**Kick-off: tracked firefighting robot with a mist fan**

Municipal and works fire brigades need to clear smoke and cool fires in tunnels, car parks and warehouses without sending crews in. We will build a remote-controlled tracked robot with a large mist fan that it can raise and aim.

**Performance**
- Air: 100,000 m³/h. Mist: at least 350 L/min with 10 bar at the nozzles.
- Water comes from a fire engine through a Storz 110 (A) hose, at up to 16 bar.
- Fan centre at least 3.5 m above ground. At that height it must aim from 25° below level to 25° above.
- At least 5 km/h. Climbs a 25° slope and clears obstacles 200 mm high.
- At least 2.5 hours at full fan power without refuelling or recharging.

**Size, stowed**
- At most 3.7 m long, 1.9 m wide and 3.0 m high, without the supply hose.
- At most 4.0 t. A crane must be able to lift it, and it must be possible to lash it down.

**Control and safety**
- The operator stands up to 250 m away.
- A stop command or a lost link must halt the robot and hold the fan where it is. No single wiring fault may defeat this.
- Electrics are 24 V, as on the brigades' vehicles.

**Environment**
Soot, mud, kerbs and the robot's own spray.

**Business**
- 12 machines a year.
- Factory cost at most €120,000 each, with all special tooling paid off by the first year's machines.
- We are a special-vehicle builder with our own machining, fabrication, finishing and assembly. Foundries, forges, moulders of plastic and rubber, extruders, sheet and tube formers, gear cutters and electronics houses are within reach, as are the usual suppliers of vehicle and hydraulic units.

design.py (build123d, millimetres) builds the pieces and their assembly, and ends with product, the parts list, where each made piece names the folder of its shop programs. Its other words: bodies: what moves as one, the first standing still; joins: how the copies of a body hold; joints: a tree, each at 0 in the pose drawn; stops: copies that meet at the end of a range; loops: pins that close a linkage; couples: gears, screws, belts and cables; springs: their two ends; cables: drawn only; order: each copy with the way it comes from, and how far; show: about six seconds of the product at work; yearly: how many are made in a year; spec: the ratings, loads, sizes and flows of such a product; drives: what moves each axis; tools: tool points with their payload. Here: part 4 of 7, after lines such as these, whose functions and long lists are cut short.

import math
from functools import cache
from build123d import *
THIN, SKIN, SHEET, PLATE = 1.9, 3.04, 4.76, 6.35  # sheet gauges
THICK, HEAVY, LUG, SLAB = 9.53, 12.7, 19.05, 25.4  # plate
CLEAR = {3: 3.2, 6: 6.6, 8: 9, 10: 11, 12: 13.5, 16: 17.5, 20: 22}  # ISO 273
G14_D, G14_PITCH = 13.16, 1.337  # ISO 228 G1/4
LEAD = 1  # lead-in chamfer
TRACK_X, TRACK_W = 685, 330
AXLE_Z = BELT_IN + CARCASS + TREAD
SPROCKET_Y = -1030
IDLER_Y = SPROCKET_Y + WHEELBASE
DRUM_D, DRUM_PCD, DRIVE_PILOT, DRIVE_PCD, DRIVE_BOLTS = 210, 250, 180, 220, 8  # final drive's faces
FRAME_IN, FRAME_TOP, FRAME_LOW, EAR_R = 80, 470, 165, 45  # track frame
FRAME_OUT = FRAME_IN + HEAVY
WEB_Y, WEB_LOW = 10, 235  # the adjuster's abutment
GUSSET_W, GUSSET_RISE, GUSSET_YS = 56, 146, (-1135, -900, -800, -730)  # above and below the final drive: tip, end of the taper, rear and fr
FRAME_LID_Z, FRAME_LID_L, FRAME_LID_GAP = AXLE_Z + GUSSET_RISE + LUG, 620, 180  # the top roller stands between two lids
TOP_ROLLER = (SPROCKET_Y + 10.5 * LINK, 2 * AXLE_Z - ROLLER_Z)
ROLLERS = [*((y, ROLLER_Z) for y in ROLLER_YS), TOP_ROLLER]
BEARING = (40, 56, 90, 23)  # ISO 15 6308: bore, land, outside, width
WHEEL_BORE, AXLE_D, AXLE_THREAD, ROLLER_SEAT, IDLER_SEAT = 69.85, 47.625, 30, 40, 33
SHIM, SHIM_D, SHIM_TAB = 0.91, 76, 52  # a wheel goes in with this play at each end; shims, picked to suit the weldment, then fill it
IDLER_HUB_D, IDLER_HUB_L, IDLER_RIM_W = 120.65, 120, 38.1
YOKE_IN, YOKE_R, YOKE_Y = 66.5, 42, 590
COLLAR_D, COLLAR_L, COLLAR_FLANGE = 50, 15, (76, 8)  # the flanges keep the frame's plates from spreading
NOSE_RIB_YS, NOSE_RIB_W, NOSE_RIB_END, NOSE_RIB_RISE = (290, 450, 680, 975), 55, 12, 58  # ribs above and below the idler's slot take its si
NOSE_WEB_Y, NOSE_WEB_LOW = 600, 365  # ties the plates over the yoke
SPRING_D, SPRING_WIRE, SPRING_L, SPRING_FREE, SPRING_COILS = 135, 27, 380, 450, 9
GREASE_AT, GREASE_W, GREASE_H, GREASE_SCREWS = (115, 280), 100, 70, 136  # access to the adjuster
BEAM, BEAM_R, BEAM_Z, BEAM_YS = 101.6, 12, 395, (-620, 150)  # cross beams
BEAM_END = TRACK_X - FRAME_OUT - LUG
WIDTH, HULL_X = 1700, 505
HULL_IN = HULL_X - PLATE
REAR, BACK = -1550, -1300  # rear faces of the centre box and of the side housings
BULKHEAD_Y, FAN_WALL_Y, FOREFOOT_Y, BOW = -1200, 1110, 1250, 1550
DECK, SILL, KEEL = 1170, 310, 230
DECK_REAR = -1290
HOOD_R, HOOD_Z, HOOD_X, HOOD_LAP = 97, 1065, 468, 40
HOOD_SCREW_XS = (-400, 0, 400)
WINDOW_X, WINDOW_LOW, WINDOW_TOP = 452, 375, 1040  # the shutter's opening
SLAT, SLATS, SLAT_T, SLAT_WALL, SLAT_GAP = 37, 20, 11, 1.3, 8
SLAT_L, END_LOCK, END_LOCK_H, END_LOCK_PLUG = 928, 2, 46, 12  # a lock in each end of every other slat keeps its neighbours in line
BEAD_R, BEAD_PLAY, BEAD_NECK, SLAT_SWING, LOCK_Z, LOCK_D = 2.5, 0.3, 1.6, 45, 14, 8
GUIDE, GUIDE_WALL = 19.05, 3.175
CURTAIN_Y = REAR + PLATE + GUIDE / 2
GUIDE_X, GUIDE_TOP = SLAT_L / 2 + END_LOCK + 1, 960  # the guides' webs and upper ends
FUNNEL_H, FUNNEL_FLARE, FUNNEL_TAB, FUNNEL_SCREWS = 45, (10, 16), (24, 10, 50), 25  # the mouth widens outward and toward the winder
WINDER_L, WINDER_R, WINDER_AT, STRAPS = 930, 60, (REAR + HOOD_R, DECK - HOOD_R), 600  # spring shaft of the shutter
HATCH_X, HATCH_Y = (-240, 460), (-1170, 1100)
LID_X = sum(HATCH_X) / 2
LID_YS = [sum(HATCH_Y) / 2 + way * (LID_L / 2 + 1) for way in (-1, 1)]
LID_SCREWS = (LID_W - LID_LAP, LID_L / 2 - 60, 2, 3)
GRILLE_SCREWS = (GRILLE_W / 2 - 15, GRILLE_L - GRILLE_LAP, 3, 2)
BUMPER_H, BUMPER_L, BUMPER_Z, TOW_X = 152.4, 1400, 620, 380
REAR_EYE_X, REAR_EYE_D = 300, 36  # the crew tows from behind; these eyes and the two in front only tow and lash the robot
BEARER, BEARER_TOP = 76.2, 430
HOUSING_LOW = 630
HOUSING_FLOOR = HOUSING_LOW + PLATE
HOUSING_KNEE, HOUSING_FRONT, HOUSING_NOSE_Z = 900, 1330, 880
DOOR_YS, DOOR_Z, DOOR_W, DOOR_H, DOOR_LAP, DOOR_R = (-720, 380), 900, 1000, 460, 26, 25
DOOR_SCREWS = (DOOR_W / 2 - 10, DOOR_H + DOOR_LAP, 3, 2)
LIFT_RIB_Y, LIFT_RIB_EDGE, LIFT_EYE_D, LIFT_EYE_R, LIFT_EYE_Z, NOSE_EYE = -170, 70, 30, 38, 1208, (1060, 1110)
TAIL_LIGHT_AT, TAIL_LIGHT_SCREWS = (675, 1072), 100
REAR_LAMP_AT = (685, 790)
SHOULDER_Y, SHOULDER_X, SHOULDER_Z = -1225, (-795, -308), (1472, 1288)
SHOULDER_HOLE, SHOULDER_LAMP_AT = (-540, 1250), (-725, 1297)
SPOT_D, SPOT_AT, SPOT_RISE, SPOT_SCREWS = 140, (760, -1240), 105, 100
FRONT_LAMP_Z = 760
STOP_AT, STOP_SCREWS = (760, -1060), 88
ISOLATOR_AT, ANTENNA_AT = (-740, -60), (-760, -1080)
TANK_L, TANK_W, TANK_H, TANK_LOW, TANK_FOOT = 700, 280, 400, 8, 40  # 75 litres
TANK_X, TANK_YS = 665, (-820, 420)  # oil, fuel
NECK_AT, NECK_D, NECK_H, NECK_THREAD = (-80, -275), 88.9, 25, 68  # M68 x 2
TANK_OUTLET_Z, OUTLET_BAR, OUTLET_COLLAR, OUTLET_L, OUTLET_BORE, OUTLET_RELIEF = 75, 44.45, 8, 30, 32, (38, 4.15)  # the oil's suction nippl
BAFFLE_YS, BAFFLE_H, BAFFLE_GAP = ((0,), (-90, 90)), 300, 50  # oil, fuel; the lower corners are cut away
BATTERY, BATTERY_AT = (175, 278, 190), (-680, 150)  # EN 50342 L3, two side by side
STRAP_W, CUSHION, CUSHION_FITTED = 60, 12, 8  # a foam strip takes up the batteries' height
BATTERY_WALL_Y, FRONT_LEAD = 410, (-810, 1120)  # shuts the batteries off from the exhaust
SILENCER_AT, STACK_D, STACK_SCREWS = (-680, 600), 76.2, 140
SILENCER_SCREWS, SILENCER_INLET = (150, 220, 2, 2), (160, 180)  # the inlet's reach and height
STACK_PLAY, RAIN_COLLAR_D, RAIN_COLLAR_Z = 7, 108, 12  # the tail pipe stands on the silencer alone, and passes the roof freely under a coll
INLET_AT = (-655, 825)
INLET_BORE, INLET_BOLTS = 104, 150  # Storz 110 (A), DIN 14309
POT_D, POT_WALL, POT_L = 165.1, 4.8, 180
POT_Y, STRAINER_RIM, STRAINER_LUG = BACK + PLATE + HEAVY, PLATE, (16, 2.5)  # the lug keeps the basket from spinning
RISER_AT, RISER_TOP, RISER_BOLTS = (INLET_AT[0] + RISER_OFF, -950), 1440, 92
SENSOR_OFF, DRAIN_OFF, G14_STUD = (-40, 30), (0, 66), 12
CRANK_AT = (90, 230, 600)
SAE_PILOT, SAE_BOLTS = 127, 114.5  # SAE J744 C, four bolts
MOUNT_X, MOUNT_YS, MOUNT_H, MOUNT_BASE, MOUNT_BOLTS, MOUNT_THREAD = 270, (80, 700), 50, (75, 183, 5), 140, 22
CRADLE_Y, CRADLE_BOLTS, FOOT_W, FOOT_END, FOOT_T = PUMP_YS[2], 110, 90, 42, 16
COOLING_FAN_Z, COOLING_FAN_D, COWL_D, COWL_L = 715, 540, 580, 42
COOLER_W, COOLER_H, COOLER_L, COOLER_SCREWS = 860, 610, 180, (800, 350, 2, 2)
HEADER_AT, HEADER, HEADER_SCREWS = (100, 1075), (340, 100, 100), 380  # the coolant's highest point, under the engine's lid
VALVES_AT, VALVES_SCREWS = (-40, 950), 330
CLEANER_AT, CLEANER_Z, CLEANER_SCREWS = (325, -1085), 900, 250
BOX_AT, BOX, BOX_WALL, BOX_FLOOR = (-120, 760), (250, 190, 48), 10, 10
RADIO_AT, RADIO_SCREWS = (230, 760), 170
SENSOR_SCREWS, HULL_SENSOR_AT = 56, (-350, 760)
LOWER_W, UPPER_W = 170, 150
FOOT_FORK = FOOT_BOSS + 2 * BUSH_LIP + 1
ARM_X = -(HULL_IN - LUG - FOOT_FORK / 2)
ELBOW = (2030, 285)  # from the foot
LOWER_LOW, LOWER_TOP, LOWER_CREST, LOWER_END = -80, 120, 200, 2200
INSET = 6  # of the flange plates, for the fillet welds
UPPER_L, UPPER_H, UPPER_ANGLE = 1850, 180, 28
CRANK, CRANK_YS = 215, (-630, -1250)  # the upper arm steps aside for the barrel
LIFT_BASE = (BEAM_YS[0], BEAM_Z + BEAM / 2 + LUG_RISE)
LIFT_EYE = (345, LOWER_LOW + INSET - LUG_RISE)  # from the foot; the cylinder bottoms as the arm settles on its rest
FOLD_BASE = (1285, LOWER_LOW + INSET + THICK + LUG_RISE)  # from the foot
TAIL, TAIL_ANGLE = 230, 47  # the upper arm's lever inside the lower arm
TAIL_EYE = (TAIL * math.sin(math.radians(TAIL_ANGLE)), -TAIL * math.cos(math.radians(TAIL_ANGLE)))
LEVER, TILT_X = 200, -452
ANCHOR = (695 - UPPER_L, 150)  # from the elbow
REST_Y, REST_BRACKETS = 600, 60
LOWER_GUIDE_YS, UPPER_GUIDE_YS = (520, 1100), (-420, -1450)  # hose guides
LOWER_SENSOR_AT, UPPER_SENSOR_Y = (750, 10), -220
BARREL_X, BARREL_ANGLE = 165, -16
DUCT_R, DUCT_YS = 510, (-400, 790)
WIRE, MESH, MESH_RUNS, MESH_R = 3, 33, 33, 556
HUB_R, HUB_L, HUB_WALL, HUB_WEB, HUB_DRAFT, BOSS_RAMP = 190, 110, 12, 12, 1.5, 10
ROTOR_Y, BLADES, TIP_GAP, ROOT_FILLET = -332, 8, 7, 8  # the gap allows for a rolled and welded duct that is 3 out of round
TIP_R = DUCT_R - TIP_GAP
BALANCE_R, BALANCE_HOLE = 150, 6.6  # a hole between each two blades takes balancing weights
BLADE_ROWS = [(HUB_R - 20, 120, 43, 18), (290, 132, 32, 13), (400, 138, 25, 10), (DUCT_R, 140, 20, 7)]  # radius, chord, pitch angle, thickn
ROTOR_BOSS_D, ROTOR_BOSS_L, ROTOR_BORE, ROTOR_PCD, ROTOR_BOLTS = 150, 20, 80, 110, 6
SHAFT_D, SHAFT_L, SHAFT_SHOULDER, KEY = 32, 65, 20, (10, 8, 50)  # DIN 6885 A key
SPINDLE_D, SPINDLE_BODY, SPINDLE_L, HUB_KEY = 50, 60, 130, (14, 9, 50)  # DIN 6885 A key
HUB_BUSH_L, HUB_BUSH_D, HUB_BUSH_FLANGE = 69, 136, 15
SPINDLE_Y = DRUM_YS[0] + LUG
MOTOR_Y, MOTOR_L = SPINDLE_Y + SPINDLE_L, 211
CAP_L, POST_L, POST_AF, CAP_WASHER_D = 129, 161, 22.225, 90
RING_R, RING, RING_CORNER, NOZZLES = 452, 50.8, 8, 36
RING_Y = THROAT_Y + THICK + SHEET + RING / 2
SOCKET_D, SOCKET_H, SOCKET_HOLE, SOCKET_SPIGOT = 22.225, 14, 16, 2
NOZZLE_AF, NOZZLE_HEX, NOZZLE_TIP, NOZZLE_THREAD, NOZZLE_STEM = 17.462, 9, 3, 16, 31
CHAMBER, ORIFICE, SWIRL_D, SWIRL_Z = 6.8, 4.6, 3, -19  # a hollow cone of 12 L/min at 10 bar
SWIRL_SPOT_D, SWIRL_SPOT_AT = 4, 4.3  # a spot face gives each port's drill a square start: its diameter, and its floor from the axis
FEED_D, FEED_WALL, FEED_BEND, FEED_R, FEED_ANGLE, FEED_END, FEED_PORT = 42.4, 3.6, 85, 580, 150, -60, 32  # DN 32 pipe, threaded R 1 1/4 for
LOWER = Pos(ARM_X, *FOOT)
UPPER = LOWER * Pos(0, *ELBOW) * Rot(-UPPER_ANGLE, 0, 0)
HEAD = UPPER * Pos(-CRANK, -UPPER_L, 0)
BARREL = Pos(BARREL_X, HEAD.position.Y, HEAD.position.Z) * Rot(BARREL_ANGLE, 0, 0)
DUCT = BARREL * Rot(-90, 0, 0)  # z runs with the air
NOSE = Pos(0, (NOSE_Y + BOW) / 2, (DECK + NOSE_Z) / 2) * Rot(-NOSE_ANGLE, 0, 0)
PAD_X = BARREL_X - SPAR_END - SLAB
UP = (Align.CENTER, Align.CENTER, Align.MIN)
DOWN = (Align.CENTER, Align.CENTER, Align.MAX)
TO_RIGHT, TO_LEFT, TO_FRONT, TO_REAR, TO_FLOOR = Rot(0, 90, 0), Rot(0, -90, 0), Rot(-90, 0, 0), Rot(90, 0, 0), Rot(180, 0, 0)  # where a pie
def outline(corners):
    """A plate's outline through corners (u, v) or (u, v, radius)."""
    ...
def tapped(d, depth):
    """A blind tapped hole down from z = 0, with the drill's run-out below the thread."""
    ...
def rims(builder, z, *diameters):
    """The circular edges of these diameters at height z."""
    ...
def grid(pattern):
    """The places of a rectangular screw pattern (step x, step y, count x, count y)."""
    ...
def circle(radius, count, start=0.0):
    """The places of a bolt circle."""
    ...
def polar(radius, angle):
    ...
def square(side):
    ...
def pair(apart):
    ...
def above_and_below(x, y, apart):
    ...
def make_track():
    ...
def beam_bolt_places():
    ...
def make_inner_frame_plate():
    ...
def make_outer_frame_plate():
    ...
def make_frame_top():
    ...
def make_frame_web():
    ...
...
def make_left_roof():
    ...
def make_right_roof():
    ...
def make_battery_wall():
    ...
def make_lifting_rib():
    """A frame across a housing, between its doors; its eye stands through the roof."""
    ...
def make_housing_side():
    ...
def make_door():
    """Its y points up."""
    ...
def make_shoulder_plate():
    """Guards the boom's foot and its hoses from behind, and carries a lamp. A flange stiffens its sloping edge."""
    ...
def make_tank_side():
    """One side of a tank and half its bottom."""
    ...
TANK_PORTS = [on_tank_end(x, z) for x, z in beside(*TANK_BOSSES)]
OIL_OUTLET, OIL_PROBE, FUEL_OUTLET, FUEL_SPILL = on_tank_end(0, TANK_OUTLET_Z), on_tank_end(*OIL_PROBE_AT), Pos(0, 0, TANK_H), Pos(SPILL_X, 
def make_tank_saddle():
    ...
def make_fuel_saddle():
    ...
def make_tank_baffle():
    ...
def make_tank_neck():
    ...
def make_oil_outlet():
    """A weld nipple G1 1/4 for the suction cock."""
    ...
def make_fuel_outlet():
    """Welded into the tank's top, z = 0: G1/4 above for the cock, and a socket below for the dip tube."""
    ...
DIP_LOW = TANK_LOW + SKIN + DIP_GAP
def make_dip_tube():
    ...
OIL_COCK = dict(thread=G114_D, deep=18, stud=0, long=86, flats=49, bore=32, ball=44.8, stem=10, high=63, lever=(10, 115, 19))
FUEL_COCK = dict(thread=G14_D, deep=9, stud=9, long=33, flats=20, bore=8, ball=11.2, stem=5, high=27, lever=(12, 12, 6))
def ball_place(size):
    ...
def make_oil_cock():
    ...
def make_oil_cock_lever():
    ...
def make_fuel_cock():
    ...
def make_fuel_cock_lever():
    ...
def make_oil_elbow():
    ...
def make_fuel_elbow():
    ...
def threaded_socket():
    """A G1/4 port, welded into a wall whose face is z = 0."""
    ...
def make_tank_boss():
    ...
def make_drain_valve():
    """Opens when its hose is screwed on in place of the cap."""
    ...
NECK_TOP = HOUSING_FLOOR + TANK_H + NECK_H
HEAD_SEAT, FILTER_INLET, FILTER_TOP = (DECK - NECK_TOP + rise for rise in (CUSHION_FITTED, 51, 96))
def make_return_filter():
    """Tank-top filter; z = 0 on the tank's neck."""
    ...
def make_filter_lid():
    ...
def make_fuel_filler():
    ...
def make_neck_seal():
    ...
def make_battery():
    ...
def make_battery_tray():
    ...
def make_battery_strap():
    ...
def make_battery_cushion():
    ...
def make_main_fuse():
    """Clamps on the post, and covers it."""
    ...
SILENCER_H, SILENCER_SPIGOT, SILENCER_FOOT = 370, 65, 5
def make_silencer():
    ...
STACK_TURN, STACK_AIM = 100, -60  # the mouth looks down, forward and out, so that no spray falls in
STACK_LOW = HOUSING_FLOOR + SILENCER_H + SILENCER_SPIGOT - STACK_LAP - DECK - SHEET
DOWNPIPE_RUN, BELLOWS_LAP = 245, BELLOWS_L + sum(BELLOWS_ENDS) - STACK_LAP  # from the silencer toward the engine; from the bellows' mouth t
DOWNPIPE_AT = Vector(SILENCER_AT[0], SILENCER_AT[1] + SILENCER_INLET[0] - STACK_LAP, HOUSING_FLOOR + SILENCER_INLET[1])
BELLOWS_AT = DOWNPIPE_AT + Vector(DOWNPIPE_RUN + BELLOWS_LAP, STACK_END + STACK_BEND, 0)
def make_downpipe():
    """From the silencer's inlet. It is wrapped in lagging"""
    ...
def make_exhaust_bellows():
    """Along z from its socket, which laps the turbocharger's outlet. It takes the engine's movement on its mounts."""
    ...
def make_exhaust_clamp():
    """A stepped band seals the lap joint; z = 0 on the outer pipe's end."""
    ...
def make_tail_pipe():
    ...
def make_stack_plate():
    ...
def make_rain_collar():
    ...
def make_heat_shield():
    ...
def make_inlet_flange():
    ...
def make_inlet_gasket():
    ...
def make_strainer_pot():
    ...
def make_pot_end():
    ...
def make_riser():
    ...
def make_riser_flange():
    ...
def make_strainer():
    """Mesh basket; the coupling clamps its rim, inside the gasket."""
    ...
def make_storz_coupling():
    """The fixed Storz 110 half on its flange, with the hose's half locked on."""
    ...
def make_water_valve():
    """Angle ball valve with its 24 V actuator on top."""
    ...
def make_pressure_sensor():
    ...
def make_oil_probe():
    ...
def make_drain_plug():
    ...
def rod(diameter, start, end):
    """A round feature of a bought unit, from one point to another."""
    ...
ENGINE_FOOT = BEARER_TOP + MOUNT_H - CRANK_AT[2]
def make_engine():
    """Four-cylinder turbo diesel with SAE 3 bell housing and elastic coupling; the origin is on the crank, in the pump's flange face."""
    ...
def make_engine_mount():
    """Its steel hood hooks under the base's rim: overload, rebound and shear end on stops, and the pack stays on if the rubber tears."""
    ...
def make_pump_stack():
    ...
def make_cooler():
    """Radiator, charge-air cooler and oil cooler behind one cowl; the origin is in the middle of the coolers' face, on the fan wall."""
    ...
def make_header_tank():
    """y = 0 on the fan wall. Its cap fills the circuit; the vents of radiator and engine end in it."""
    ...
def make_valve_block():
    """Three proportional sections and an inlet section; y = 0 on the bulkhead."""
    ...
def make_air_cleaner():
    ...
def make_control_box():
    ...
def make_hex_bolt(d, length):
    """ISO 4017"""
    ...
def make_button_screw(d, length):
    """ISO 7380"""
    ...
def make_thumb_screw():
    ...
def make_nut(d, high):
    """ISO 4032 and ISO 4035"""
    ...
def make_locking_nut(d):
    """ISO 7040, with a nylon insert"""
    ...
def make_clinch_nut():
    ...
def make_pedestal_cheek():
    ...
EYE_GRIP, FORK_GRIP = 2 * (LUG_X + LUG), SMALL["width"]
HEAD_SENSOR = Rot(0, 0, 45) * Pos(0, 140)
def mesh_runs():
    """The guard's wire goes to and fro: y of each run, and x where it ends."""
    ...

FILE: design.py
@cache
def make_guard_wire():
    runs = mesh_runs()
    x = -runs[0][1]
    start = (x, runs[0][0], 0)
    with BuildPart() as wire:
        with BuildLine() as way:
            for y, end in runs:
                Line((x, y), (end, y))
                if y < runs[-1][0]:
                    ThreePointArc((end, y), (end + math.copysign(MESH / 2, end), y + MESH / 2), (end, y + MESH))
                x = end
        with BuildSketch(Plane(origin=start, z_dir=(1, 0, 0))):
            Circle(WIRE / 2)
        sweep(path=way.wire())
    return wire.part


NOZZLE_PLACES = circle(RING_R, NOZZLES, 5)


@cache
def make_nozzle_ring():
    with BuildPart() as ring:
        with BuildSketch(Plane.XZ):
            with Locations((RING_R, 0)):
                RectangleRounded(RING, RING, RING_CORNER)
                RectangleRounded(RING - 2 * PLATE, RING - 2 * PLATE, RING_CORNER - PLATE, mode=Mode.SUBTRACT)
        revolve(axis=Axis.Z)
        with Locations([(u, v, RING / 2) for u, v in NOZZLE_PLACES]):
            Hole(SOCKET_HOLE / 2, PLATE + 2)
        with Locations(Rot(0, 0, FEED_ANGLE) * Pos(RING_R + RING / 2, 0, 0) * TO_RIGHT):
            Hole(FEED_PORT / 2, PLATE + 2)
    return ring.part


FEED_OUT, FEED_BACK = FEED_R - RING_R - RING / 2, RING_Y - FEED_END


@cache
def make_feed_pipe():
    with BuildPart() as pipe:
        with BuildLine(Plane.XZ) as way:
            FilletPolyline((0, 0), (FEED_OUT, 0), (FEED_OUT, -FEED_BACK), radius=FEED_BEND)
        with BuildSketch(Plane.YZ):
            Circle(FEED_D / 2)
            Circle(FEED_D / 2 - FEED_WALL, mode=Mode.SUBTRACT)
        sweep(path=way.wire())
    return pipe.part


@cache
def make_nozzle_socket():
    return threaded_socket()


NOZZLE_ROOT, NOZZLE_RELIEF, NOZZLE_D, NOZZLE_END, NOZZLE_PLUG = 11, 2, 13, 9, 8
SWIRL_PORTS = [Rot(0, 0, turn) * Pos(0, (CHAMBER - SWIRL_D) / 2 - 0.1, SWIRL_Z) * TO_RIGHT for turn in (0, 180)]


@cache
def make_nozzle():
    """Water enters the stem through two tangential holes, spins in the chamber, and leaves as mist. A set screw closes the chamber."""
    top = NOZZLE_HEX + NOZZLE_TIP
    with BuildPart() as nozzle:
        with BuildSketch():
            RegularPolygon(NOZZLE_AF / 2, 6, major_radius=False)
        extrude(amount=NOZZLE_HEX)
        with BuildSketch(Plane.XZ):
            Polygon((0, -NOZZLE_STEM), (NOZZLE_ROOT / 2, -NOZZLE_STEM), (NOZZLE_ROOT / 2, -NOZZLE_THREAD - 1), (G14_D / 2, -NOZZLE_THREAD), (G14_D / 2, -NOZZLE_RELIEF),
                    (NOZZLE_ROOT / 2, -NOZZLE_RELIEF), (NOZZLE_ROOT / 2, 0), (NOZZLE_D / 2, NOZZLE_HEX), (NOZZLE_END / 2, top), (0, top), align=None)
        revolve(axis=Axis.Z)
        with BuildSketch(Plane.XZ):
            Polygon((0, -NOZZLE_STEM), (8 / 2, -NOZZLE_STEM), (8 / 2, NOZZLE_PLUG + 2 - NOZZLE_STEM), (CHAMBER / 2, NOZZLE_PLUG + 2 - NOZZLE_STEM), (CHAMBER / 2, top - 3),
                    (ORIFICE / 2, top - 2.6), (ORIFICE / 2, top), (0, top), align=None)
        revolve(axis=Axis.Z, mode=Mode.SUBTRACT)
        with Locations(SWIRL_PORTS):
            Cylinder(SWIRL_D / 2, NOZZLE_ROOT, align=UP, mode=Mode.SUBTRACT)
            with Locations((0, 0, SWIRL_SPOT_AT)):
                Cylinder(SWIRL_SPOT_D / 2, NOZZLE_ROOT, align=UP, mode=Mode.SUBTRACT)
    return nozzle.part


SHAFT_END = -SHAFT_SHOULDER - SHAFT_L
MOTOR_PORTS = [(20, 22, 40), (-20, -22, 40), (24, -34, 30)]  # pressure, return, case drain: across and along the barrel, and the size of the swivel
MOTOR_SIDE, SWIVEL_L, BUNDLE = -95, 60, 0.6  # in the trunnion the hoses lie closer than their ports


@cache
def make_fan_motor():
    """Axial piston motor with make-up valve; z = 0 on its flange, the shaft toward -z."""
    with BuildPart() as motor:
        with BuildSketch():
            RectangleRounded(148, 148, 16)
            with Locations(square(SAE_BOLTS)):
                Circle(CLEAR[12] / 2, mode=Mode.SUBTRACT)
        extrude(amount=18)
        Cylinder(SAE_PILOT / 2, 12.5, align=DOWN)
        Cylinder(64, 170, align=UP)
        with BuildSketch(Plane.XY.offset(60)):
            with Locations((-15, 0)):
                RectangleRounded(160, 84, 14)
        extrude(amount=120)
        Cylinder(24, MOTOR_L, align=UP)
        add([rod(d, (MOTOR_SIDE, v, w - MOTOR_Y), (MOTOR_SIDE - SWIVEL_L, v, w - MOTOR_Y)) for v, w, d in MOTOR_PORTS])  # live swivels with the hoses' nuts
        with Locations((0, 0, -12.5)):
            Cylinder(20.05, 80, align=UP, mode=Mode.SUBTRACT)
        with Locations((0, 0, 67.5)):
            Cylinder(45, 90, align=UP, mode=Mode.SUBTRACT)  # the cylinder block turns here
        with Locations((0, 0, MOTOR_L)):
            add(tapped(12, 22), mode=Mode.SUBTRACT)
    return motor.part


KEY_Z = SHAFT_END + 6 + KEY[2] / 2
KEY_SEAT, HUB_KEY_SEAT = SHAFT_D / 2 - 5, SPINDLE_D / 2 - 5.5  # DIN 6885


def parallel_key(size, seat):
    """It lies on the shaft's +x side."""
    with BuildPart() as key:
        with BuildSketch(Plane.YZ.offset(seat)):
            with Locations((0, KEY_Z)):
                SlotOverall(size[2], size[0], rotation=90)
        extrude(amount=size[1])
    return key.part


@cache
def make_shaft_key():
    return parallel_key(KEY, KEY_SEAT)


@cache
def make_hub_key():
    return parallel_key(HUB_KEY, HUB_KEY_SEAT)


@cache
def make_fan_shaft():
    with BuildPart() as shaft:
        with Locations((0, 0, -SHAFT_SHOULDER)):
            Cylinder(SHAFT_D / 2, SHAFT_L, align=DOWN)
            Cylinder(20, 88, align=UP)
        with Locations((0, 0, 67.6)):
            Cylinder(44.9, 89.8, align=UP)
        chamfer(rims(shaft, SHAFT_END, SHAFT_D), LEAD)
        add(make_shaft_key(), mode=Mode.SUBTRACT)
    return shaft.part


SPINDLE_FLANGE, SPINDLE_COLLAR = 22, (80, 20, 50)  # the collar between the bearings: diameter, start, length


@cache
def make_bearing_housing():
    """SAE C at both ends; z = 0 on the motor plate, and the motor stands on its far end."""
    collar, start, long = SPINDLE_COLLAR
    with BuildPart() as housing:
        with BuildSketch(Plane.XY, Plane.XY.offset(SPINDLE_L - SPINDLE_FLANGE)):
            RectangleRounded(148, 148, 16)
            with Locations(square(SAE_BOLTS)):
                Circle(12 / 2, mode=Mode.SUBTRACT)
        extrude(amount=SPINDLE_FLANGE)
        Cylinder(68, SPINDLE_L, align=UP)
        Cylinder(SAE_PILOT / 2, 12.5, align=DOWN)
        chamfer(rims(housing, -12.5, SAE_PILOT), LEAD)
        Hole(SPINDLE_BODY / 2 + 0.05)
        with Locations((0, 0, start - 0.1)):
            Cylinder(collar / 2 + 0.1, long + 0.2, align=UP, mode=Mode.SUBTRACT)
        with Locations((0, 0, SPINDLE_L)):
            Hole(SAE_PILOT / 2 + 0.02, 14)
    return housing.part


@cache
def make_bearing_shaft():
    """One end carries the rotor's hub; the motor's keyed shaft enters the other."""
    collar, start, long = SPINDLE_COLLAR
    with BuildPart() as shaft:
        with Locations((0, 0, -SHAFT_SHOULDER)):
            Cylinder(SPINDLE_D / 2, SHAFT_L, align=DOWN)
            Cylinder(SPINDLE_BODY / 2, SPINDLE_L - 2, align=UP)
        with Locations((0, 0, start)):
            Cylinder(collar / 2, long, align=UP)
        with Locations((0, 0, SPINDLE_L + SHAFT_END - 2)):
            Cylinder(SHAFT_D / 2 + 0.015, SHAFT_L, align=UP, mode=Mode.SUBTRACT)
            Box(KEY_SEAT + KEY[1] + 0.3, KEY[0] + 0.04, SHAFT_L, align=(Align.MIN, Align.CENTER, Align.MIN), mode=Mode.SUBTRACT)
        chamfer(rims(shaft, SHAFT_END, SPINDLE_D), LEAD)
        add(make_hub_key(), mode=Mode.SUBTRACT)
        with Locations(Pos(0, 0, SHAFT_END) * TO_FLOOR):
            add(tapped(12, 22), mode=Mode.SUBTRACT)
    return shaft.part


HUB_FACE = ROTOR_Y + ROTOR_BOSS_L / 2 - SPINDLE_Y + SHAFT_SHOULDER  # the rotor's seat, from the shaft's shoulder
KEYWAY_TOP, SPIGOT = HUB_KEY_SEAT + HUB_KEY[1] + 0.3, ROTOR_BORE - 0.05


@cache
def make_hub_bush():
    """z = 0 on the shaft's shoulder."""
    with BuildPart() as bush:
        Cylinder(SPIGOT / 2, HUB_BUSH_L, align=DOWN)
        with Locations((0, 0, HUB_FACE)):
            Cylinder(HUB_BUSH_D / 2, HUB_BUSH_FLANGE, align=UP)
        Hole(SPINDLE_D / 2 + 0.015)
        chamfer(rims(bush, 0, SPIGOT, SPINDLE_D + 0.03) + rims(bush, -HUB_BUSH_L, SPIGOT), 0.5)
        with Locations([(u, v, HUB_FACE + HUB_BUSH_FLANGE) for u, v in circle(ROTOR_PCD / 2, ROTOR_BOLTS, 30)]):
            Hole(10 / 2, HUB_BUSH_FLANGE)
        Box(KEYWAY_TOP, HUB_KEY[0] + 0.04, HUB_BUSH_L, align=(Align.MIN, Align.CENTER, Align.MAX), mode=Mode.SUBTRACT)
    return bush.part


@cache
def make_shaft_washer():
    with BuildPart() as disc:
        Cylinder(SPINDLE_D / 2 + 10, PLATE, align=UP)
        Hole(CLEAR[12] / 2)
    return disc.part


POST_STUD = 25


@cache
def make_cap_post():
    """Clamps the hub bush on the shaft, and carries a cap."""
    with BuildPart() as post:
        with BuildSketch():
            RegularPolygon(POST_AF / 2, 6, major_radius=False)
        extrude(amount=POST_L)
        Cylinder(12 / 2, POST_STUD, align=DOWN)
        chamfer(rims(post, -POST_STUD, 12), 1.2)
        with Locations((0, 0, POST_L)):
            add(tapped(10, 20), mode=Mode.SUBTRACT)
    return post.part


def blade_section(radius, chord, angle, thickness):
    """A cambered aerofoil across the blade at this radius; it throws the air toward +z."""
    def point(along, side):
        bulge = 1 - (2 * along - 1) ** 2
        u, v = (along - 0.5) * chord, -0.035 * chord * bulge + side * (1.75 + (thickness / 2 - 1.75) * bulge * (1.25 - 0.5 * along))
        cos, sin = polar(1, angle)
        return radius, u * cos - v * sin, u * sin + v * cos
    with BuildLine() as section:
        for side in (1, -1):
            Spline([point(k / 4, side) for k in range(5)])
        for along in (0, 1):
            Line(point(along, 1), point(along, -1))
    return Face(section.wire())


def hub_section(*boss):
    """The rotor's hub: one side runs from the boss over the web to the rim, and the other is its mirror image."""
    side = [*boss, (ROTOR_BOSS_D / 2 + BOSS_RAMP, HUB_WEB / 2, 8), (HUB_R - HUB_WALL - HUB_DRAFT, HUB_WEB / 2, 8), (HUB_R - HUB_WALL, HUB_L / 2), (HUB_R, HUB_L / 2)]
    return outline([*side, *((c[0], -c[1], *c[2:]) for c in side[::-1])])


@cache
def bladed_hub(tip_r, *boss):
    """The blades start inside the rim, blend into it, and end on a cylinder."""
    with BuildPart() as blade:
        loft([blade_section(*row) for row in BLADE_ROWS])
        Cylinder(tip_r, HUB_L, mode=Mode.INTERSECT)
        Cylinder(HUB_R - HUB_WALL / 2, HUB_L, mode=Mode.SUBTRACT)
    with BuildPart() as wheel:
        with BuildSketch(Plane.XZ):
            add(hub_section(*boss))
        revolve(axis=Axis.Z)
        with PolarLocations(0, BLADES, 180 / BLADES):
            add(blade.part)
        rim = wheel.faces().filter_by(GeomType.CYLINDER).sort_by(SortBy.AREA)[-1]
        fillet([edge for root in rim.inner_wires() for edge in root.edges()], ROOT_FILLET)
    return wheel.part


@cache
def make_rotor():
    """100,000 m3/h at 2600 rpm, for 62 kW. It is heat-treated to T6, dye-tested for cracks, balanced with its hub bush to ISO 21940 G6.3, and spun at 3000 rpm before it goes in"""
    face = ROTOR_BOSS_L / 2
    with BuildPart() as rotor:
        add(bladed_hub(TIP_R, (ROTOR_BORE / 2, face), (ROTOR_BOSS_D / 2, face)))
        with Locations([(u, v, face) for u, v in circle(ROTOR_PCD / 2, ROTOR_BOLTS, 30)]):
            Hole(CLEAR[10] / 2, ROTOR_BOSS_L)
        with Locations([(u, v, face) for u, v in circle(BALANCE_R, BLADES)]):
            Hole(BALANCE_HOLE / 2, ROTOR_BOSS_L)
    return rotor.part


# ================================================================ places
SIDES = (-1, 1)  # left, right
OUTWARD = {-1: TO_LEFT, 1: TO_RIGHT}
RED, BLACK, GREY = "#b3202c paint", "black paint", "dark grey paint"


def track_place(side, x, y, z, facing=1):
    """x runs outward from the middle of that side's track; the piece's z points along it (facing 1) or back (-1)."""
    return Pos(side * (TRACK_X + x), y, z) * OUTWARD[side * facing]

def axle_ends(places, x):
    """Both ends of each axle, on both tracks; z points away from the axle's middle."""
    return [track_place(side, end * x, y, z, end) for side in SIDES for y, z in places for end in SIDES]


def at(frame, *point):
    return list((frame * Pos(*point)).position)


def toward(frame, *way):
    return list(Vector(at(frame, *way)) - frame.position)


def spanning(start, end):
    """The frames of a cylinder's barrel and rod between two pins."""
    turn = Rot(math.degrees(math.atan2(end[2] - start[2], end[1] - start[1])) - 90, 0, 0)
    return Pos(*start) * turn, Pos(*end) * turn


def screwed(frame, places, height):
    return [frame * Pos(u, v, height) for u, v in places]


def shim_places(places, x, tab):
    """Inside both plates, on both tracks, with their tabs toward tab."""
    return [Location(Plane(origin=(side * (TRACK_X + end * (x - SHIM)), y, z), x_dir=Vector(side * end, 0, 0).cross(Vector(tab)), z_dir=(side * end, 0, 0)))
            for side in SIDES for y, z in places for end in SIDES]


IDLER = [(IDLER_Y, AXLE_Z)]
SHIMS = [*shim_places(ROLLERS[:-1], FRAME_IN, (0, 0, -1)), *shim_places(ROLLERS[-1:], FRAME_IN, (0, 0, 1)), *shim_places(IDLER, YOKE_IN, (0, 1, 0))]
DRIVES = [track_place(side, 0, SPROCKET_Y, AXLE_Z) * Rot(0, 0, 90 * side) for side in SIDES]
BEARINGS = [*axle_ends(ROLLERS, ROLLER_SEAT), *axle_ends(IDLER, IDLER_SEAT)]
LIFT_BARREL, LIFT_ROD = spanning([ARM_X, *LIFT_BASE], at(LOWER, 0, *LIFT_EYE))
FOLD_BARREL, FOLD_ROD = spanning(at(LOWER, 0, *FOLD_BASE), at(UPPER, 0, *TAIL_EYE))
TILT_BARREL, TILT_ROD = (frame * Rot(0, 0, 180) for frame in spanning(at(BARREL, TILT_X - BARREL_X, 0, -LEVER), at(UPPER, TILT_X - ARM_X, *ANCHOR)))
EYES = [Pos(frame.position) * Rot(turn, 0, 0) for frame, turn in ((LIFT_BARREL, 0), (LIFT_ROD, 180), (FOLD_BARREL, 0), (FOLD_ROD, 180 + TAIL_ANGLE - UPPER_ANGLE))]  # the lug's foot lies toward -z
EYE_PINS = [eye * Pos(EYE_GRIP / 2, 0, 0) * TO_RIGHT for eye in EYES]
FORKS = [Pos(frame.position) for frame in (TILT_BARREL, TILT_ROD)]
PIVOTS = [LOWER * Pos(FOOT_FORK / 2 + LUG, 0, 0), LOWER * Pos(LOWER_W / 2 + LUG, *ELBOW)]
BOSSES = [LOWER * TO_FRONT * TO_RIGHT, UPPER * TO_REAR * TO_RIGHT, HEAD * TO_FRONT * TO_RIGHT]
TRUNNION = BARREL * Pos(PAD_X - BARREL_X, 0, 0) * TO_LEFT
SPINDLE, MOTOR = DUCT * Pos(0, 0, SPINDLE_Y), DUCT * Pos(0, 0, MOTOR_Y)
ROTOR = DUCT * Pos(0, 0, ROTOR_Y)
BELL = DUCT * Pos(0, 0, DUCT_YS[0] - SKIN) * TO_FLOOR
WASHERS = [SPINDLE * Pos(0, 0, -SHAFT_SHOULDER - HUB_BUSH_L) * TO_FLOOR, MOTOR * Pos(0, 0, MOTOR_L)]
FEED = DUCT * Rot(0, 0, FEED_ANGLE)
ENGINE = Pos(*CRANK_AT)
MOUNTS = [Pos(CRANK_AT[0] + x, CRANK_AT[1] + y, BEARER_TOP) for y in (*MOUNT_YS, CRADLE_Y) for x in (-MOUNT_X, MOUNT_X)]
BEARERS = [Pos(CRANK_AT[0] + side * MOUNT_X + BEARER / 2, 0, BEARER_TOP) * Rot(0, 180, 0) for side in SIDES]
CRADLE = ENGINE * Pos(0, CRADLE_Y, ENGINE_FOOT)
COOLER = Pos(0, FAN_WALL_Y + PLATE, COOLING_FAN_Z)
HEADER_TANK = Pos(HEADER_AT[0], FAN_WALL_Y, HEADER_AT[1])
VALVES = Pos(VALVES_AT[0], BULKHEAD_Y + PLATE, VALVES_AT[1])
CLEANER = Pos(*CLEANER_AT, CLEANER_Z)
CONTROL = Pos(BOX_AT[0], BULKHEAD_Y, BOX_AT[1]) * TO_REAR
RADIO = Pos(RADIO_AT[0], BULKHEAD_Y, RADIO_AT[1]) * TO_REAR
TANKS = [Pos(TANK_X, y, HOUSING_FLOOR) for y in TANK_YS]
FILTER, FILLER = (Pos(*neck_place(y), NECK_TOP) for y in TANK_YS)
TANK_SOCKETS = [tank * port for tank, extra in zip(TANKS, (OIL_PROBE, FUEL_SPILL)) for port in (*TANK_PORTS, extra)]
SUCTION_COCK = TANKS[0] * OIL_OUTLET * Pos(0, 0, OUTLET_L - OIL_COCK["deep"] + 1) * Rot(0, 0, 180)
SUCTION_ELBOW = SUCTION_COCK * Pos(0, 0, OIL_COCK["long"])
FEED_COCK = TANKS[1] * FUEL_OUTLET * Pos(0, 0, SOCKET_H) * Rot(0, 0, -90)
FUEL_ELBOWS = [FEED_COCK * Pos(0, 0, FUEL_COCK["long"]) * Rot(0, 0, 180), TANK_SOCKETS[5] * Pos(0, 0, SOCKET_H) * Rot(0, 0, 90)]  # feed, spill
BATTERIES = [Pos(*BATTERY_AT, HOUSING_FLOOR) * Rot(0, 0, turn) * Pos(0, BATTERY[0] / 2, 0) for turn in (0, 180)]
FUSE = BATTERIES[0] * Pos(BATTERY[1] / 2 - 30, BATTERY[0] / 2 - 18, BATTERY[2] - 18)
SILENCER, STACK = Pos(*SILENCER_AT, HOUSING_FLOOR), Pos(*SILENCER_AT, DECK)
BELLOWS = Pos(BELLOWS_AT) * TO_LEFT * Rot(0, 0, 180)
EXHAUST_CLAMPS = [STACK * Pos(0, 0, SHEET + STACK_LOW), Pos(DOWNPIPE_AT) * TO_FRONT, BELLOWS * Pos(0, 0, BELLOWS_LAP), BELLOWS]
INLET = Pos(INLET_AT[0], BACK, INLET_AT[1]) * TO_REAR
POT = Pos(INLET_AT[0], POT_Y, INLET_AT[1]) * TO_FRONT
VALVE = Pos(*RISER_AT, RISER_TOP)
UPRIGHT = Rot(0, 0, 90)
CLIPS = [Pos(x, CURTAIN_Y, SILL + PLATE + (SLATS - 1) * SLAT + BEAD_Z) for x, _ in pair(STRAPS)]
LOCKED_SLATS = range(1, SLATS, 2)
END_LOCKS = [Pos(side * SLAT_L / 2, CURTAIN_Y, SILL + PLATE + k * SLAT) * Rot(0, 0, 90 - 90 * side) for side in SIDES for k in LOCKED_SLATS]
LAMPS = [Pos(REAR_LAMP_AT[0], BACK, REAR_LAMP_AT[1]) * TO_REAR * UPRIGHT, Pos(SHOULDER_LAMP_AT[0], SHOULDER_Y, SHOULDER_LAMP_AT[1]) * TO_REAR * UPRIGHT,
         *(Pos(side * ROOF_X, HOUSING_FRONT, FRONT_LAMP_Z) * TO_FRONT * UPRIGHT for side in SIDES)]
TAIL_LIGHTS = [Pos(side * TAIL_LIGHT_AT[0], BACK, TAIL_LIGHT_AT[1]) * TO_REAR for side in SIDES]
SPOT, STOP, ISOLATOR = (Pos(*place, DECK) for place in (SPOT_AT, STOP_AT, ISOLATOR_AT))
SENSORS = [LOWER * Pos(-LOWER_W / 2, *LOWER_SENSOR_AT) * TO_LEFT * UPRIGHT, UPPER * Pos(-UPPER_W / 2, UPPER_SENSOR_Y, 0) * TO_LEFT * UPRIGHT, SPINDLE * HEAD_SENSOR,
           Pos(HULL_SENSOR_AT[0], BULKHEAD_Y, HULL_SENSOR_AT[1]) * TO_REAR]
DOORS = [Pos(side * WIDTH / 2, y, DOOR_Z) * OUTWARD[side] * Rot(0, 0, 90 * side) for side in SIDES for y in DOOR_YS]
LIDS = [Pos(LID_X, y, DECK) for y in LID_YS]
GREASE_COVERS = [track_place(side, FRAME_OUT, *GREASE_AT) * UPRIGHT for side in SIDES]
OIL_GUIDES = [*(LOWER * Pos(0, y, LOWER_TOP - INSET) for y in LOWER_GUIDE_YS), *(UPPER * Pos(-UPPER_W / 2 - x, y, 0) * TO_LEFT for x, y in zip((0, CRANK), UPPER_GUIDE_YS))]
WATER_GUIDES = [*(LOWER * Pos(LOWER_W / 2, y, 20) * TO_RIGHT for y in LOWER_GUIDE_YS), UPPER * Pos(UPPER_W / 2, UPPER_GUIDE_YS[0], 0) * TO_RIGHT,
                UPPER * Pos(-CRANK, UPPER_GUIDE_YS[1], -UPPER_H / 2 - PLATE) * TO_FLOOR]

if __name__ == "__main__":
    assembly = Compound(children=[
        *[Pos(side * (HULL_X - PLATE / 2), 0, 0) * make_hull_side() for side in SIDES],  # Hull side
        *[Pos(side * (HULL_X - PLATE / 2), 0, 0) * make_bay_side() for side in SIDES],  # Bay side
        Pos(0, 0, 0) * make_belly(),  # Belly-1
        Pos(0, BULKHEAD_Y, 0) * make_bulkhead(),  # Bulkhead-1
        Pos(0, FAN_WALL_Y, 0) * make_fan_wall(),  # Fan wall-1
        Pos(0, FOREFOOT_Y, 0) * make_forefoot(),  # Forefoot-1
        Pos(0, REAR + PLATE, SILL) * make_bay_floor(),  # Bay floor-1
        Pos(0, REAR, 0) * make_rear_frame(),  # Rear frame-1
        *[Pos(side * (HULL_IN + HOOD_X) / 2, 0, 0) * make_corner_strip() for side in SIDES],  # Corner strip
        Pos(0, 0, 0) * make_deck(),  # Deck-1
        *[Pos(0, REST_Y + side * REST_BRACKETS / 2, 0) * make_rest_bracket() for side in SIDES],  # Rest bracket
        Pos(0, 0, 0) * make_bow_plate(),  # Bow plate-1
        *[Pos(0, y, BEAM_Z) * make_cross_beam() for y in BEAM_YS],  # Cross beam
        *[Pos(side * (BEAM_END + LUG / 2), y, BEAM_Z) * make_beam_flange() for side in SIDES for y in BEAM_YS],  # Beam flange
        *[track_place(side, -FRAME_OUT, y, BEAM_Z) * make_beam_spigot() for side in SIDES for y in BEAM_YS],  # Beam spigot
        *[place * make_engine_bearer() for place in BEARERS],  # Engine bearer
        *[place * make_pump_bearer() for place in BEARERS],  # Pump bearer
        Pos(0, BOW + BEAM / 2, BUMPER_Z) * make_bumper(),  # Bumper-1
        *[Pos(side * (BUMPER_L + SHEET) / 2, BOW + BEAM / 2, BUMPER_Z) * make_bumper_cap() for side in SIDES],  # Bumper cap
        *[Pos(side * TOW_X, BOW + BEAM, BUMPER_Z) * make_tow_eye() for side in SIDES],  # Tow eye
        *[Pos(side * REAR_EYE_X, 0, 0) * make_rear_eye() for side in SIDES],  # Rear eye
        *[Pos(ARM_X + side * (FOOT_FORK + LUG) / 2, 0, 0) * make_pedestal_cheek() for side in SIDES],  # Pedestal cheek
        Pos(0, 0, HOUSING_LOW) * make_left_floor(),  # Left floor-1
        Pos(0, 0, HOUSING_LOW) * make_right_floor(),  # Right floor-1
        Pos(0, BACK, 0) * make_left_back(),  # Left back-1
        Pos(0, BACK, 0) * make_right_back(),  # Right back-1
        Pos(0, 0, 0) * make_left_roof(),  # Left roof-1
        Pos(0, 0, 0) * make_right_roof(),  # Right roof-1
        Pos(0, BATTERY_WALL_Y, 0) * make_battery_wall(),  # Battery wall-1
        *[Pos(0, LIFT_RIB_Y, 0) * Rot(0, 0, 90 - 90 * side) * make_lifting_rib() for side in SIDES],  # Lifting rib
        *[place * make_clinch_nut() for side in SIDES for place in roof_nut_places(side)],  # Roof nut
        *[Pos(side * (WIDTH - PLATE) / 2, 0, 0) * make_housing_side() for side in SIDES],  # Housing side
        Pos(0, SHOULDER_Y, 0) * make_shoulder_plate(),  # Shoulder plate-1
        *[place * make_door() for place in DOORS],  # Door
        *[place * make_button_screw(6, 8) for door in DOORS for place in screwed(door, grid(DOOR_SCREWS), THIN)],  # Door screw
        LIDS[0] * make_pump_lid(),  # Pump lid-1
        LIDS[1] * make_engine_lid(),  # Engine lid-1
        Pos(LID_X, sum(HATCH_Y) / 2, DECK + SKIN) * make_lid_strip(),  # Lid strip-1
        *[place * make_button_screw(6, 10) for cover in LIDS for place in screwed(cover, grid(LID_SCREWS), SKIN)],  # Lid screw
        NOSE * make_grille(),  # Grille-1
        *[place * make_button_screw(6, 10) for place in screwed(NOSE, grid(GRILLE_SCREWS), SKIN)],  # Grille screw

        *[Pos(side * (GUIDE_X + GUIDE_WALL), CURTAIN_Y, SILL + PLATE) * Rot(0, 0, 90 * side) * make_shutter_guide() for side in SIDES],  # Shutter guide
        Pos(-GUIDE_X, CURTAIN_Y, GUIDE_TOP) * make_left_funnel(),  # Left funnel-1
        Pos(GUIDE_X, CURTAIN_Y, GUIDE_TOP) * make_right_funnel(),  # Right funnel-1
        *[Pos(x, REAR + PLATE + FUNNEL_TAB[1], z) * TO_FRONT * make_button_screw(6, 16) for side in SIDES for x, z in funnel_screw_places(side)],  # Funnel screw
        Pos(0, CURTAIN_Y, SILL + PLATE) * make_bottom_slat(),  # Bottom slat-1
        *[Pos(0, CURTAIN_Y, SILL + PLATE + k * SLAT) * make_slat() for k in range(1, SLATS)],  # Slat
        *[place * make_end_lock() for place in END_LOCKS],  # End lock
        Pos(0, REAR, SILL + PLATE + LOCK_Z) * TO_REAR * make_thumb_screw(),  # Shutter screw-1
        *[place * make_strap_clip() for place in CLIPS],  # Strap clip
        *[Pos(side * WINDER_L / 2, *WINDER_AT) * OUTWARD[side] * make_winder_boss() for side in SIDES],  # Winder boss
        Pos(0, *WINDER_AT) * TO_RIGHT * make_winder_shaft(),  # Winder shaft-1
        Pos(0, *WINDER_AT) * TO_RIGHT * make_winder_drum(),  # Winder drum-1
        *[Pos(side * HULL_X, *WINDER_AT) * OUTWARD[side] * make_button_screw(8, 55) for side in SIDES],  # Winder screw
        Pos(0, 0, 0) * make_hood(),  # Hood-1
        *[Pos(x, DECK_REAR + HOOD_LAP / 2, DECK + SKIN) * make_button_screw(6, 10) for x in HOOD_SCREW_XS],  # Hood screw
        *[Pos(x, REAR - SKIN, WINDOW_TOP + 12) * TO_REAR * make_button_screw(6, 10) for x in HOOD_SCREW_XS],  # Hood screw

        *[Pos(side * TRACK_X, SPROCKET_Y, AXLE_Z) * make_track() for side in SIDES],  # Track
        *[Pos(side * (TRACK_X - FRAME_IN - HEAVY / 2), 0, 0) * make_inner_frame_plate() for side in SIDES],  # Inner frame plate
        *[Pos(side * (TRACK_X + FRAME_IN + HEAVY / 2), 0, 0) * make_outer_frame_plate() for side in SIDES],  # Outer frame plate
        *[Pos(side * TRACK_X, TOP_ROLLER[0] + u, FRAME_LID_Z) * make_frame_top() for side in SIDES for u, _ in pair(FRAME_LID_L + FRAME_LID_GAP)],  # Frame top
        *[Pos(side * TRACK_X, WEB_Y, AXLE_Z) * make_frame_web() for side in SIDES],  # Frame web
        *[Pos(side * TRACK_X, NOSE_WEB_Y, NOSE_WEB_LOW) * make_nose_web() for side in SIDES],  # Nose web
        *[Pos(side * (TRACK_X + end * FRAME_OUT), 0, AXLE_Z + way * NOSE_RIB_RISE) * Rot(0, 90 - 90 * side * end, 0) * make_nose_rib()
          for side in SIDES for end in SIDES for way in SIDES],  # Nose rib
        *[Pos(side * TRACK_X, 0, AXLE_Z + way * (GUSSET_RISE + LUG / 2)) * Rot(0, 90 - 90 * side, 0) * make_drive_gusset() for side in SIDES for way in SIDES],  # Drive gusset
        *[Pos(side * TRACK_X, GUSSET_YS[3] - INSET, AXLE_Z) * make_rear_web() for side in SIDES],  # Rear web
        *[track_place(side, -FRAME_IN, y, z) * make_hex_bolt(16, 30) for side in SIDES for y, z in beam_bolt_places()],  # Beam bolt
        *[place * make_grease_cover() for place in GREASE_COVERS],  # Grease cover
        *[place * make_hex_bolt(8, 16) for cover in GREASE_COVERS for place in screwed(cover, pair(GREASE_SCREWS), SKIN)],  # Cover bolt
        *[place * make_travel_motor() for place in DRIVES],  # Travel motor
        *[Pos(side * TRACK_X, SPROCKET_Y, AXLE_Z) * OUTWARD[side] * make_travel_drum() for side in SIDES],  # Travel drum
        *[track_place(side, -FRAME_OUT, SPROCKET_Y + u, AXLE_Z + v, -1) * make_hex_bolt(16, 35) for side in SIDES for u, v in circle(DRIVE_PCD / 2, DRIVE_BOLTS, 22.5)],  # Drive bolt
        *[Pos(side * TRACK_X, SPROCKET_Y, AXLE_Z) * TO_RIGHT * make_sprocket() for side in SIDES],  # Sprocket
        *[track_place(side, SLAB / 2, SPROCKET_Y + u, AXLE_Z + v) * make_hex_bolt(16, 45) for side in SIDES for u, v in circle(DRUM_PCD / 2, DRIVE_BOLTS, 22.5)],  # Sprocket bolt
        *[track_place(side, 0, y, z) * make_roller() for side in SIDES for y, z in ROLLERS],  # Roller
        *[track_place(side, 0, y, z) * make_roller_axle() for side in SIDES for y, z in ROLLERS],  # Roller axle
        *[place * make_inner_ring() for place in BEARINGS],  # Bearing inner
        *[place * make_outer_ring() for place in BEARINGS],  # Bearing outer
        *[place * make_roller_spacer() for place in axle_ends(ROLLERS, ROLLER_SEAT + BEARING[3])],  # Roller spacer
        *[place * make_axle_washer() for place in axle_ends(ROLLERS, FRAME_OUT)],  # Axle washer
        *[place * make_hex_bolt(16, 35) for place in axle_ends(ROLLERS, FRAME_OUT + THICK)],  # Roller bolt
        *[place * make_axle_shim() for place in SHIMS],  # Axle shim
        *[track_place(side, 0, IDLER_Y, AXLE_Z) * make_idler_disc() for side in SIDES],  # Idler disc
        *[place * make_idler_rim() for place in axle_ends(IDLER, (SLAB + IDLER_RIM_W) / 2)],  # Idler rim
        *[track_place(side, 0, IDLER_Y, AXLE_Z) * make_idler_hub() for side in SIDES],  # Idler hub
        *[track_place(side, 0, IDLER_Y, AXLE_Z) * make_idler_axle() for side in SIDES],  # Idler axle
        *[place * make_idler_spacer() for place in axle_ends(IDLER, IDLER_SEAT + BEARING[3])],  # Idler spacer
        *[Pos(place.position) * make_yoke_bar() for place in axle_ends(IDLER, YOKE_IN + HEAVY / 2)],  # Yoke bar
        *[Pos(side * TRACK_X, YOKE_Y, AXLE_Z) * make_yoke_plate() for side in SIDES],  # Yoke plate
        *[place * make_slide_collar() for place in axle_ends(IDLER, YOKE_IN + HEAVY)],  # Slide collar
        *[place * make_hex_bolt(16, 50) for place in axle_ends(IDLER, YOKE_IN + HEAVY + COLLAR_L + COLLAR_FLANGE[1])],  # Idler bolt
        *[Pos(side * TRACK_X, WEB_Y + LUG, AXLE_Z) * TO_FRONT * Rot(0, 0, 90 - 90 * side) * make_track_adjuster() for side in SIDES],  # Track adjuster
        *[Pos(side * TRACK_X, WEB_Y, AXLE_Z) * TO_REAR * make_nut(20, 18) for side in SIDES],  # Adjuster nut
        *[Pos(side * TRACK_X, YOKE_Y - SPRING_L, AXLE_Z) * TO_FRONT * make_recoil_spring() for side in SIDES],  # Recoil spring
        *[Pos(side * TRACK_X, YOKE_Y + LUG, AXLE_Z) * TO_FRONT * make_nut(20, 18) for side in SIDES],  # Tie nut
        *[Pos(side * TRACK_X, YOKE_Y + LUG + 18, AXLE_Z) * TO_FRONT * make_nut(20, 10) for side in SIDES],  # Tie lock nut

        ENGINE * make_engine(),  # Engine-1
        ENGINE * make_pump_stack(),  # Pump stack-1
        *[place * make_hex_bolt(12, 40) for place in screwed(ENGINE * TO_REAR, square(SAE_BOLTS), 20)],  # Pump bolt
        *[place * make_engine_mount() for place in MOUNTS],  # Engine mount
        *[place * make_hex_bolt(12, 20) for mount in MOUNTS for place in screwed(mount, above_and_below(0, 0, MOUNT_BOLTS), MOUNT_BASE[2])],  # Mount bolt
        CRADLE * make_pump_cradle(),  # Pump cradle-1
        *[place * make_hex_bolt(12, 40) for place in screwed(CRADLE * TO_FLOOR, pair(CRADLE_BOLTS), 0)],  # Cradle bolt
        *[place * Pos(0, 0, MOUNT_H + foot) * make_hex_bolt(16, 35) for place, foot in zip(MOUNTS, [FOOT_T] * 4 + [LUG] * 2)],  # Engine bolt
        COOLER * make_cooler(),  # Cooler-1
        *[place * make_hex_bolt(10, 20) for place in screwed(COOLER * TO_REAR, grid(COOLER_SCREWS), PLATE)],  # Cooler bolt
        HEADER_TANK * make_header_tank(),  # Header tank-1
        *[place * make_hex_bolt(8, 12) for place in screwed(HEADER_TANK * TO_REAR, pair(HEADER_SCREWS), 5)],  # Header bolt
        VALVES * make_valve_block(),  # Valve block-1
        *[place * make_hex_bolt(8, 25) for place in screwed(VALVES * TO_FRONT, pair(VALVES_SCREWS), 8)],  # Valve block bolt
        *[place * make_locking_nut(8) for place in screwed(VALVES * TO_REAR, pair(VALVES_SCREWS), PLATE)],  # Valve block nut
        CLEANER * make_air_cleaner(),  # Air cleaner-1
        *[place * make_hex_bolt(6, 12) for place in screwed(Pos(CLEANER_AT[0], BULKHEAD_Y + PLATE, CLEANER_Z) * TO_FRONT, pair(CLEANER_SCREWS), 5)],  # Cleaner bolt
        *[place * Rot(0, 0, turn) * make_tank_side() for place in TANKS for turn in (0, 180)],  # Tank side
        TANKS[0] * make_tank_saddle(),  # Tank saddle-1
        TANKS[1] * make_fuel_saddle(),  # Fuel saddle-1
        *[tank * Pos(0, y, TANK_LOW + SKIN) * make_tank_baffle() for tank, ys in zip(TANKS, BAFFLE_YS) for y in ys],  # Tank baffle
        *[place * Pos(*NECK_AT, TANK_H) * make_tank_neck() for place in TANKS],  # Tank neck
        TANKS[0] * OIL_OUTLET * make_oil_outlet(),  # Oil outlet-1
        SUCTION_COCK * make_oil_cock(),  # Oil cock-1
        SUCTION_COCK * ball_place(OIL_COCK) * make_oil_cock_lever(),  # Oil cock lever-1
        SUCTION_ELBOW * make_oil_elbow(),  # Oil elbow-1
        TANKS[1] * FUEL_OUTLET * make_fuel_outlet(),  # Fuel outlet-1
        TANKS[1] * Pos(0, 0, DIP_LOW) * make_dip_tube(),  # Dip tube-1
        FEED_COCK * make_fuel_cock(),  # Fuel cock-1
        FEED_COCK * ball_place(FUEL_COCK) * make_fuel_cock_lever(),  # Fuel cock lever-1
        *[place * make_fuel_elbow() for place in FUEL_ELBOWS],  # Fuel elbow
        *[place * make_tank_boss() for place in TANK_SOCKETS],  # Tank boss
        TANK_SOCKETS[2] * Pos(0, 0, SOCKET_H) * make_oil_probe(),  # Oil temperature sensor-1
        *[tank * TANK_PORTS[0] * Pos(0, 0, SOCKET_H) * make_pressure_sensor() for tank in TANKS],  # Level sensor
        *[tank * TANK_PORTS[1] * Pos(0, 0, SOCKET_H) * make_drain_valve() for tank in TANKS],  # Drain valve
        *[Pos(x, y, HOUSING_FLOOR + SKIN) * make_hex_bolt(6, 10) for x, y in tank_screw_places()],  # Tank bolt
        FILTER * make_return_filter(),  # Return filter-1
        FILTER * Pos(0, 0, FILTER_TOP) * make_filter_lid(),  # Filter lid-1
        FILLER * make_fuel_filler(),  # Fuel filler-1
        *[Pos(*neck_place(y), DECK) * make_neck_seal() for y in TANK_YS],  # Neck seal
        *[place * make_battery() for place in BATTERIES],  # Battery
        Pos(*BATTERY_AT, HOUSING_FLOOR) * make_battery_tray(),  # Battery tray-1
        Pos(*BATTERY_AT, HOUSING_FLOOR + PLATE) * make_battery_strap(),  # Battery strap-1
        Pos(*BATTERY_AT, HOUSING_FLOOR + BATTERY[2] + CUSHION_FITTED) * make_battery_cushion(),  # Battery cushion-1
        FUSE * make_main_fuse(),  # Main fuse-1
        *[Pos(x, y, HOUSING_FLOOR + PLATE + SKIN) * make_hex_bolt(6, 16) for x, y in above_and_below(*BATTERY_AT, STRAP_SCREWS)],  # Strap bolt
        SILENCER * make_silencer(),  # Silencer-1
        *[place * make_hex_bolt(8, 12) for place in screwed(SILENCER, grid(SILENCER_SCREWS), SILENCER_FOOT)],  # Silencer bolt
        Pos(DOWNPIPE_AT) * make_downpipe(),  # Downpipe-1
        BELLOWS * make_exhaust_bellows(),  # Exhaust bellows-1
        STACK * make_stack_plate(),  # Stack plate-1
        STACK * Pos(0, 0, SHEET) * Rot(0, 0, STACK_AIM) * make_tail_pipe(),  # Tail pipe-1
        STACK * Pos(0, 0, SHEET + RAIN_COLLAR_Z) * make_rain_collar(),  # Rain collar-1
        *[place * make_exhaust_clamp() for place in EXHAUST_CLAMPS],  # Exhaust clamp
        STACK * Pos(0, 0, SHEET) * make_heat_shield(),  # Heat shield-1
        *[place * make_button_screw(6, 12) for place in screwed(STACK, pair(STACK_SCREWS + 20), SHEET)],  # Stack screw

        POT * Pos(0, 0, -HEAVY) * make_inlet_flange(),  # Inlet flange-1
        POT * make_strainer_pot(),  # Strainer pot-1
        POT * Pos(0, 0, POT_L) * make_pot_end(),  # Pot end-1
        Pos(RISER_AT[0], POT_Y + POT_L, INLET_AT[1]) * make_riser(),  # Riser-1
        VALVE * make_riser_flange(),  # Riser flange-1
        POT * Pos(0, 0, -HEAVY - STRAINER_RIM) * make_strainer(),  # Strainer-1
        POT * Pos(0, 0, -HEAVY - PLATE / 2) * make_inlet_gasket(),  # Inlet gasket-1
        INLET * make_storz_coupling(),  # Storz coupling-1
        *[place * make_hex_bolt(10, 30) for place in screwed(INLET, square(INLET_BOLTS), 12)],  # Inlet bolt
        POT * Pos(*SENSOR_OFF, POT_L + HEAVY) * make_pressure_sensor(),  # Pressure sensor-1
        POT * Pos(*DRAIN_OFF, POT_L + HEAVY) * make_drain_plug(),  # Drain plug-1
        VALVE * make_water_valve(),  # Water valve-1
        *[place * make_hex_bolt(10, 25) for place in screwed(VALVE, square(RISER_BOLTS), 12)],  # Water valve bolt

        CONTROL * make_control_box(),  # Control box-1
